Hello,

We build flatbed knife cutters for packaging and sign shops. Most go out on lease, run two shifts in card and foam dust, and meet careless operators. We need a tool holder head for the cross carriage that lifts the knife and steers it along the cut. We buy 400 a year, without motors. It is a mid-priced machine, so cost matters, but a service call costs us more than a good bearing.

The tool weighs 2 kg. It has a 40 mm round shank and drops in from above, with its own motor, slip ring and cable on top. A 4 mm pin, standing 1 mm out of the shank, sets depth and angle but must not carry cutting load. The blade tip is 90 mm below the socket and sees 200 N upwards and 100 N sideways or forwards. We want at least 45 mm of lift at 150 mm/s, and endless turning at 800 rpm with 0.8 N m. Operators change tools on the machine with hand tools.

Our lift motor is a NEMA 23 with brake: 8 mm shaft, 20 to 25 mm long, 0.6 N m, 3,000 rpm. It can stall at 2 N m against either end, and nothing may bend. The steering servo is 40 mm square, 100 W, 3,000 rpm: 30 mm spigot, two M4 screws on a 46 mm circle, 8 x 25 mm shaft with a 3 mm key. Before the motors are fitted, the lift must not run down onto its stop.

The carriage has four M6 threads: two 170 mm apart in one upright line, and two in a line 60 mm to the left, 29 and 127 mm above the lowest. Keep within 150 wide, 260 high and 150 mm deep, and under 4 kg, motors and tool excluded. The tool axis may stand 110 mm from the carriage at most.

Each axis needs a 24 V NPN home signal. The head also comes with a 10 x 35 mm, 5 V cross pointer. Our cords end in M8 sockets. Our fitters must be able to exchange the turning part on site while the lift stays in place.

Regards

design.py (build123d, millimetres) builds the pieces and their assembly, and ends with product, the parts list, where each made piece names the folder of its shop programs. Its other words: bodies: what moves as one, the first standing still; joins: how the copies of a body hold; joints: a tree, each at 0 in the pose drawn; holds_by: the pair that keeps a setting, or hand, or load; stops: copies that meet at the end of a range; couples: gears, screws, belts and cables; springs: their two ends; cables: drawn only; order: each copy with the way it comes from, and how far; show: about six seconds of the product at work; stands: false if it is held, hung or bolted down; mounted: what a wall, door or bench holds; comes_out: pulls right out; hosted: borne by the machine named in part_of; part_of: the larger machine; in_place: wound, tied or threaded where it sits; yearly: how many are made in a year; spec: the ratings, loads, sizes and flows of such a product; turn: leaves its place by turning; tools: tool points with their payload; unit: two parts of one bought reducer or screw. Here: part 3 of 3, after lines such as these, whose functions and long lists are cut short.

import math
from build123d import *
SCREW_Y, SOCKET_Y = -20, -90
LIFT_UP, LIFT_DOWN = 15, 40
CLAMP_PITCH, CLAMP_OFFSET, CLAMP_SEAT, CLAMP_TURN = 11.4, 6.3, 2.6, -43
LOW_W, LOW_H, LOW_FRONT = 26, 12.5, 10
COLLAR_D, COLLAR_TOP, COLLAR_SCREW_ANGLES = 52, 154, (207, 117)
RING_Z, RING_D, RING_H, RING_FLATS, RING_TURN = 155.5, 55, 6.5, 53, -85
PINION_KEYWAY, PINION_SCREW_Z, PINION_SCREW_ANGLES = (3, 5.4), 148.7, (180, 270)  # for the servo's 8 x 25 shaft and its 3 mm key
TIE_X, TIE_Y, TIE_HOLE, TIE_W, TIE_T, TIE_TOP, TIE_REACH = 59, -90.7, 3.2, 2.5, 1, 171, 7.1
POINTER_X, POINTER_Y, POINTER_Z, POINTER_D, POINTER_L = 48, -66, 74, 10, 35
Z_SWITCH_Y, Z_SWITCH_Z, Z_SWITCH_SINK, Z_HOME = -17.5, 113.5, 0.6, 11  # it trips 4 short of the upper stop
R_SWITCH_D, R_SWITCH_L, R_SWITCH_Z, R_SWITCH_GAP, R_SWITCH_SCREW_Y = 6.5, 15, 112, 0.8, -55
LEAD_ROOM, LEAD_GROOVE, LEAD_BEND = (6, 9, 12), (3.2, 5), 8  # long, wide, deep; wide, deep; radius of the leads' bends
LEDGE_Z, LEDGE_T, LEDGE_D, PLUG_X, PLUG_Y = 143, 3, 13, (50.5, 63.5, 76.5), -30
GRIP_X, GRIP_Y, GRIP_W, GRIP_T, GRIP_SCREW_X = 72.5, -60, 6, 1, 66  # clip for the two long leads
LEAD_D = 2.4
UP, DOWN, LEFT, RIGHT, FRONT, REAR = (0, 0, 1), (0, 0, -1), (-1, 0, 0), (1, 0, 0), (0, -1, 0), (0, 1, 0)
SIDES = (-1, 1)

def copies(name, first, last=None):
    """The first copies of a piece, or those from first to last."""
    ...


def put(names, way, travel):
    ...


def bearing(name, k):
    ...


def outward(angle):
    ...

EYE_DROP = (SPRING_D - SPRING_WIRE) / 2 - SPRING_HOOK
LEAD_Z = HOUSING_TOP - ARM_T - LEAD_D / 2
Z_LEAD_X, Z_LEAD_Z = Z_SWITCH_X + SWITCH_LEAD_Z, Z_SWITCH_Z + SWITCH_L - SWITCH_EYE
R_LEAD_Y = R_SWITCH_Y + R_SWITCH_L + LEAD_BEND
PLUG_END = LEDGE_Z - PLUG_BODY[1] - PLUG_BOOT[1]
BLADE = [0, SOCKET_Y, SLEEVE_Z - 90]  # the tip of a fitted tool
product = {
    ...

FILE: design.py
    # Supply rails, both fused at 0.5 A in the cutter's cabinet: 24 V 0.2 A for the switches, 5 V 40 mA for the pointer. On each plug pin 1 is plus and pin 3 is 0 V.
    # Z home switch: 24 V, NPN output on pin 4 of the left plug to the controller's Z input, by the first cable.
    # R home switch: 24 V, NPN output on pin 4 of the middle plug to the controller's R input, by the second cable.
    # Cross pointer: 5 V, by the third cable and the right plug, whose four pins take no switch cord.
    # The buyer's motors (Z: NEMA 23 with brake and encoder, shaft 25 long at most; R: 40 mm 100 W servo) and the tool (24 V 10 A) bring their own cables from the cutter's chain.
    # The three M8 cords come down from the same loop as those, so no lead on the head flexes.
    # The cutter's stop buttons cut both drives and the tool, and drop the Z brake. Belt and screw are open: the cutter has to guard them.
    "cables": [
        {"d": LEAD_D, "finish": "black rubber", "through": [
            ["slide", [Z_LEAD_X, Z_SWITCH_Y, Z_LEAD_Z], UP], ["slide", [39.5, -24, Z_LEAD_Z + LEAD_BEND], [-0.63, -0.78, 0]],
            ["slide", [PLUG_X[0] - 2 * LEAD_BEND, PLUG_Y, Z_LEAD_Z], DOWN], ["slide", [PLUG_X[0] - 2 * LEAD_BEND, PLUG_Y, PLUG_END], DOWN],
            ["slide", [PLUG_X[0] - LEAD_BEND, PLUG_Y, PLUG_END - LEAD_BEND], RIGHT], ["slide", [PLUG_X[0], PLUG_Y, PLUG_END], UP]]},
        {"d": LEAD_D, "finish": "black rubber", "through": [
            ["slide", [0, R_LEAD_Y - LEAD_BEND, R_SWITCH_Z], REAR], ["slide", [LEAD_BEND, R_LEAD_Y, R_SWITCH_Z], RIGHT], ["slide", [23, R_LEAD_Y, R_SWITCH_Z], RIGHT],
            ["slide", [31, -38, R_SWITCH_Z], [0.75, 0.66, 0]], ["slide", [40, -34, 111.5], RIGHT], ["slide", [51, -45, 113], [0, -0.98, 0.2]],
            ["slide", [51.5, -60, 116.5], [0, -0.98, 0.2]], ["slide", [50.2, -84.5, 123], [0, -0.97, 0.25]],
            ["slide", [TIE_X, TIE_Y - 2.4, LEAD_Z], RIGHT], ["slide", [65, TIE_Y - 2.4, LEAD_Z], RIGHT],
            ["slide", [72, -92.5, 126], [0.95, 0.3, 0.1]], ["slide", [78.5, -83.5, 124.5], [0, 0.98, -0.2]],
            ["slide", [GRIP_X - LEAD_D / 2, GRIP_Y - GRIP_W, LEAD_Z], REAR], ["slide", [GRIP_X - LEAD_D / 2, GRIP_Y + GRIP_W / 2, LEAD_Z], REAR],
            ["slide", [PLUG_X[1] + 2, PLUG_Y - LEAD_BEND, PLUG_END - LEAD_BEND], [-0.3, 0.95, 0]], ["slide", [PLUG_X[1], PLUG_Y, PLUG_END], UP]]},
        {"d": LEAD_D, "finish": "black rubber", "through": [
            ["slide", [POINTER_X, POINTER_Y, POINTER_Z + POINTER_L], UP], ["slide", [POINTER_X, -74, 119], [0, -0.97, 0.25]], ["slide", [47.5, -85, 122], [0, -0.95, 0.3]],
            ["slide", [TIE_X, TIE_Y - 5.2, LEAD_Z], RIGHT], ["slide", [62, TIE_Y - 5.2, LEAD_Z], RIGHT],
            ["slide", [75, -95.5, 130.5], [0.95, 0.25, 0.2]], ["slide", [83.5, -84, 128], [0, 0.92, -0.4]],
            ["slide", [GRIP_X + LEAD_D / 2, GRIP_Y - GRIP_W / 2, LEAD_Z], REAR], ["slide", [GRIP_X + LEAD_D / 2, GRIP_Y + GRIP_W / 2, LEAD_Z], REAR],
            ["slide", [PLUG_X[2], PLUG_Y - LEAD_BEND, PLUG_END - LEAD_BEND], REAR], ["slide", [PLUG_X[2], PLUG_Y, PLUG_END], UP]]},
    ],
    "order": [
        # The left rail is tightened against its seat's outer wall; the right one is left snug
        put("Back plate-1", UP, 0),
        put(copies("Rail", 2), FRONT, 20), put(copies("Rail screw", 14), FRONT, 25),
        put(copies("Guide block", 2), UP, 130), put(copies("Guide block", 3, 4), UP, 90),
        put(copies("Foot dowel", 2), FRONT, 20), put("Lower foot-1", FRONT, 20), put(copies("Foot screw", 2), FRONT, 40),
        put("Lower block-1", UP, 20), put(copies("Toe screw", 2), UP, 30),
        put("Z flag-1", FRONT, 15), put(copies("Flag screw", 2), FRONT, 35),
        {"group": "carriage", "steps": [
            put("Slide-1", UP, 0), put("Housing dowel-1", FRONT, 15), put("Home switch-1", RIGHT, 15), put("Switch screw-1", RIGHT, 20),
            put("Buffer-2", DOWN, 15), put(["Ball screw-1", "Ball nut-1"], UP, 170), put(copies("Nut screw", 4), UP, 70),
            put(bearing("Tail", 1), DOWN, 15), put("Tail clip-1", LEFT, 20)]},
        # With the rib pressed against the left blocks, all sixteen screws are tightened on the rails; then the right rail's, one by one, as the slide is run past them
        put("@carriage", UP, 175), put(copies("Guide screw", 16), FRONT, 55),
        {"group": "thrust block", "steps": [
            put("Thrust cup-1", UP, 0), put(bearing("Thrust", 1), UP, 25), put(bearing("Thrust", 2), UP, 20), put("Z bracket-1", UP, 20),
            put(copies("Cup screw", 3), DOWN, 20), put("Buffer-1", DOWN, 10)]},
        # The bracket is held up against both dowels while its screws are tightened
        put("@thrust block", UP, 50), put(copies("Z bracket dowel", 2), REAR, 25), put(copies("Z bracket screw", 4), REAR, 30),
        # Nut screws and toe screws are only snug so far. With the slide at the top, the first are tightened through the bracket, then the second with a short key.
        put("Lock nut-1", UP, 50),
        {"group": "coupling", "steps": [put("Coupling-1", UP, 0), put(copies("Clamp screw", 2), outward(CLAMP_TURN - 90), 20)]},
        put("@coupling", UP, 45),
        put("Spring post-1", LEFT, 15), put(copies("Post screw", 2), LEFT, 25),
        # Each pin is passed through its hook; the upper one is screwed in, then the spring is stretched and the lower one screwed in
        {"group": "spring", "steps": [put("Balance spring-1", UP, 0),
                                      *[{"put": [pin], "path": [[0, 0, s * EYE_DROP], [0, -25, 0]]} for pin, s in zip(copies("Spring pin", 2), SIDES)]]},
        put("@spring", FRONT, 20),
        {"group": "spindle", "steps": [put("Sleeve-1", UP, 0), put(bearing("Socket", 1), DOWN, 20), put("Ring nut-1", DOWN, 15), put("Spacer tube-1", UP, 75), put(bearing("Socket", 2), UP, 45)]},
        {"group": "pinion", "steps": [put("Pinion-1", UP, 0), *[put(screw, outward(a), 15) for screw, a in zip(copies("Pinion screw", 2), PINION_SCREW_ANGLES)]]},
        {"group": "head", "steps": [
            put("Housing-1", UP, 0), put("@spindle", DOWN, 90), put("Wave spring-1", DOWN, 15), put("Lower cap-1", DOWN, 15), put(copies("Cap screw", 4), DOWN, 20),
            put("Lock bush-1", RIGHT, 20), put("Lock spring-1", RIGHT, 20), put("Lock pin-1", RIGHT, 20), put("Lock plate-1", RIGHT, 15), put(copies("Lock plate screw", 2), RIGHT, 20),
            put("R switch-1", REAR, 35), put("R switch screw-1", UP, 25),  # pushed in until it meets the sleeve, then drawn back by its gap
            put("Spacer-1", UP, 40), put("Key-1", RIGHT, 20),
            put(copies("Arm dowel", 2), RIGHT, 20), put("Pinion arm-1", RIGHT, 20), put(copies("Arm washer", 2), RIGHT, 45), put(copies("Arm screw", 2), RIGHT, 55),
            put("Pulley-1", UP, 35), put("@pinion", UP, 25), {"put": ["Belt-1"], "in_place": "wound"}, put("Collar-1", UP, 20),
            *[put(screw, outward(a), 12) for screw, a in zip(copies("Collar screw", 2), COLLAR_SCREW_ANGLES)],
            put("Collet-1", UP, 10), put("Lock ring-1", UP, 15), put("Ring screw-1", outward(RING_TURN), 15),
            put("Roller spacer-1", UP, 25), put(bearing("Roller", 1), UP, 25), put(bearing("Roller", 2), UP, 25), put("Roller cap-1", UP, 20), put("Roller screw-1", UP, 35),
            put(copies("R bracket dowel", 2), UP, 30), put("R bracket-1", UP, 30), put(copies("R bracket screw", 3), DOWN, 60),
            put("Pointer holder-1", RIGHT, 30), put(copies("Holder screw", 2), RIGHT, 40), put("Pointer-1", DOWN, 45), put("Pointer screw-1", RIGHT, 20),
            {"put": ["Cable tie-1"], "in_place": "tied"}, put("Lead clip-1", DOWN, 15), put("Clip screw-1", DOWN, 20)]},
        # The head goes on last, and comes off by these four screws while the rest stays on the cutter
        put("@head", FRONT, 50), put(copies("Housing screw", 4), DOWN, 40),
        put([*copies("Harness plug", 2), "Pointer plug-1"], DOWN, 16), put(copies("Plug nut", 3), UP, 20),
    ],
    "show": [
        {"move": {"lift": LIFT_UP - 2}, "seconds": 0.7}, {"move": {"lift": 2 - LIFT_DOWN}, "seconds": 1.2}, {"move": {"turn": 90}, "seconds": 0.8},
        {"move": {"turn": 360}, "seconds": 1.5, "steady": True}, {"move": {"lift": LIFT_UP - 2}, "seconds": 1}, {"move": {"lift": 0, "turn": 0}, "seconds": 1.2},
    ],
    "spec": {
        "grams": 3200,
        "volts": 24,
        "mates": [["Z bracket-1", "NEMA 23"]],
        "loads": [{"on": "Sleeve-1", "newtons": force, "way": way, "at": BLADE} for force, way in ((200, UP), (100, RIGHT), (100, FRONT))]
        + [{"on": "Lower block-1", "newtons": 2830, "way": DOWN, "at": [0, SCREW_Y, LOW_H]}],  # the Z motor stalled on the lower stop
    },
}
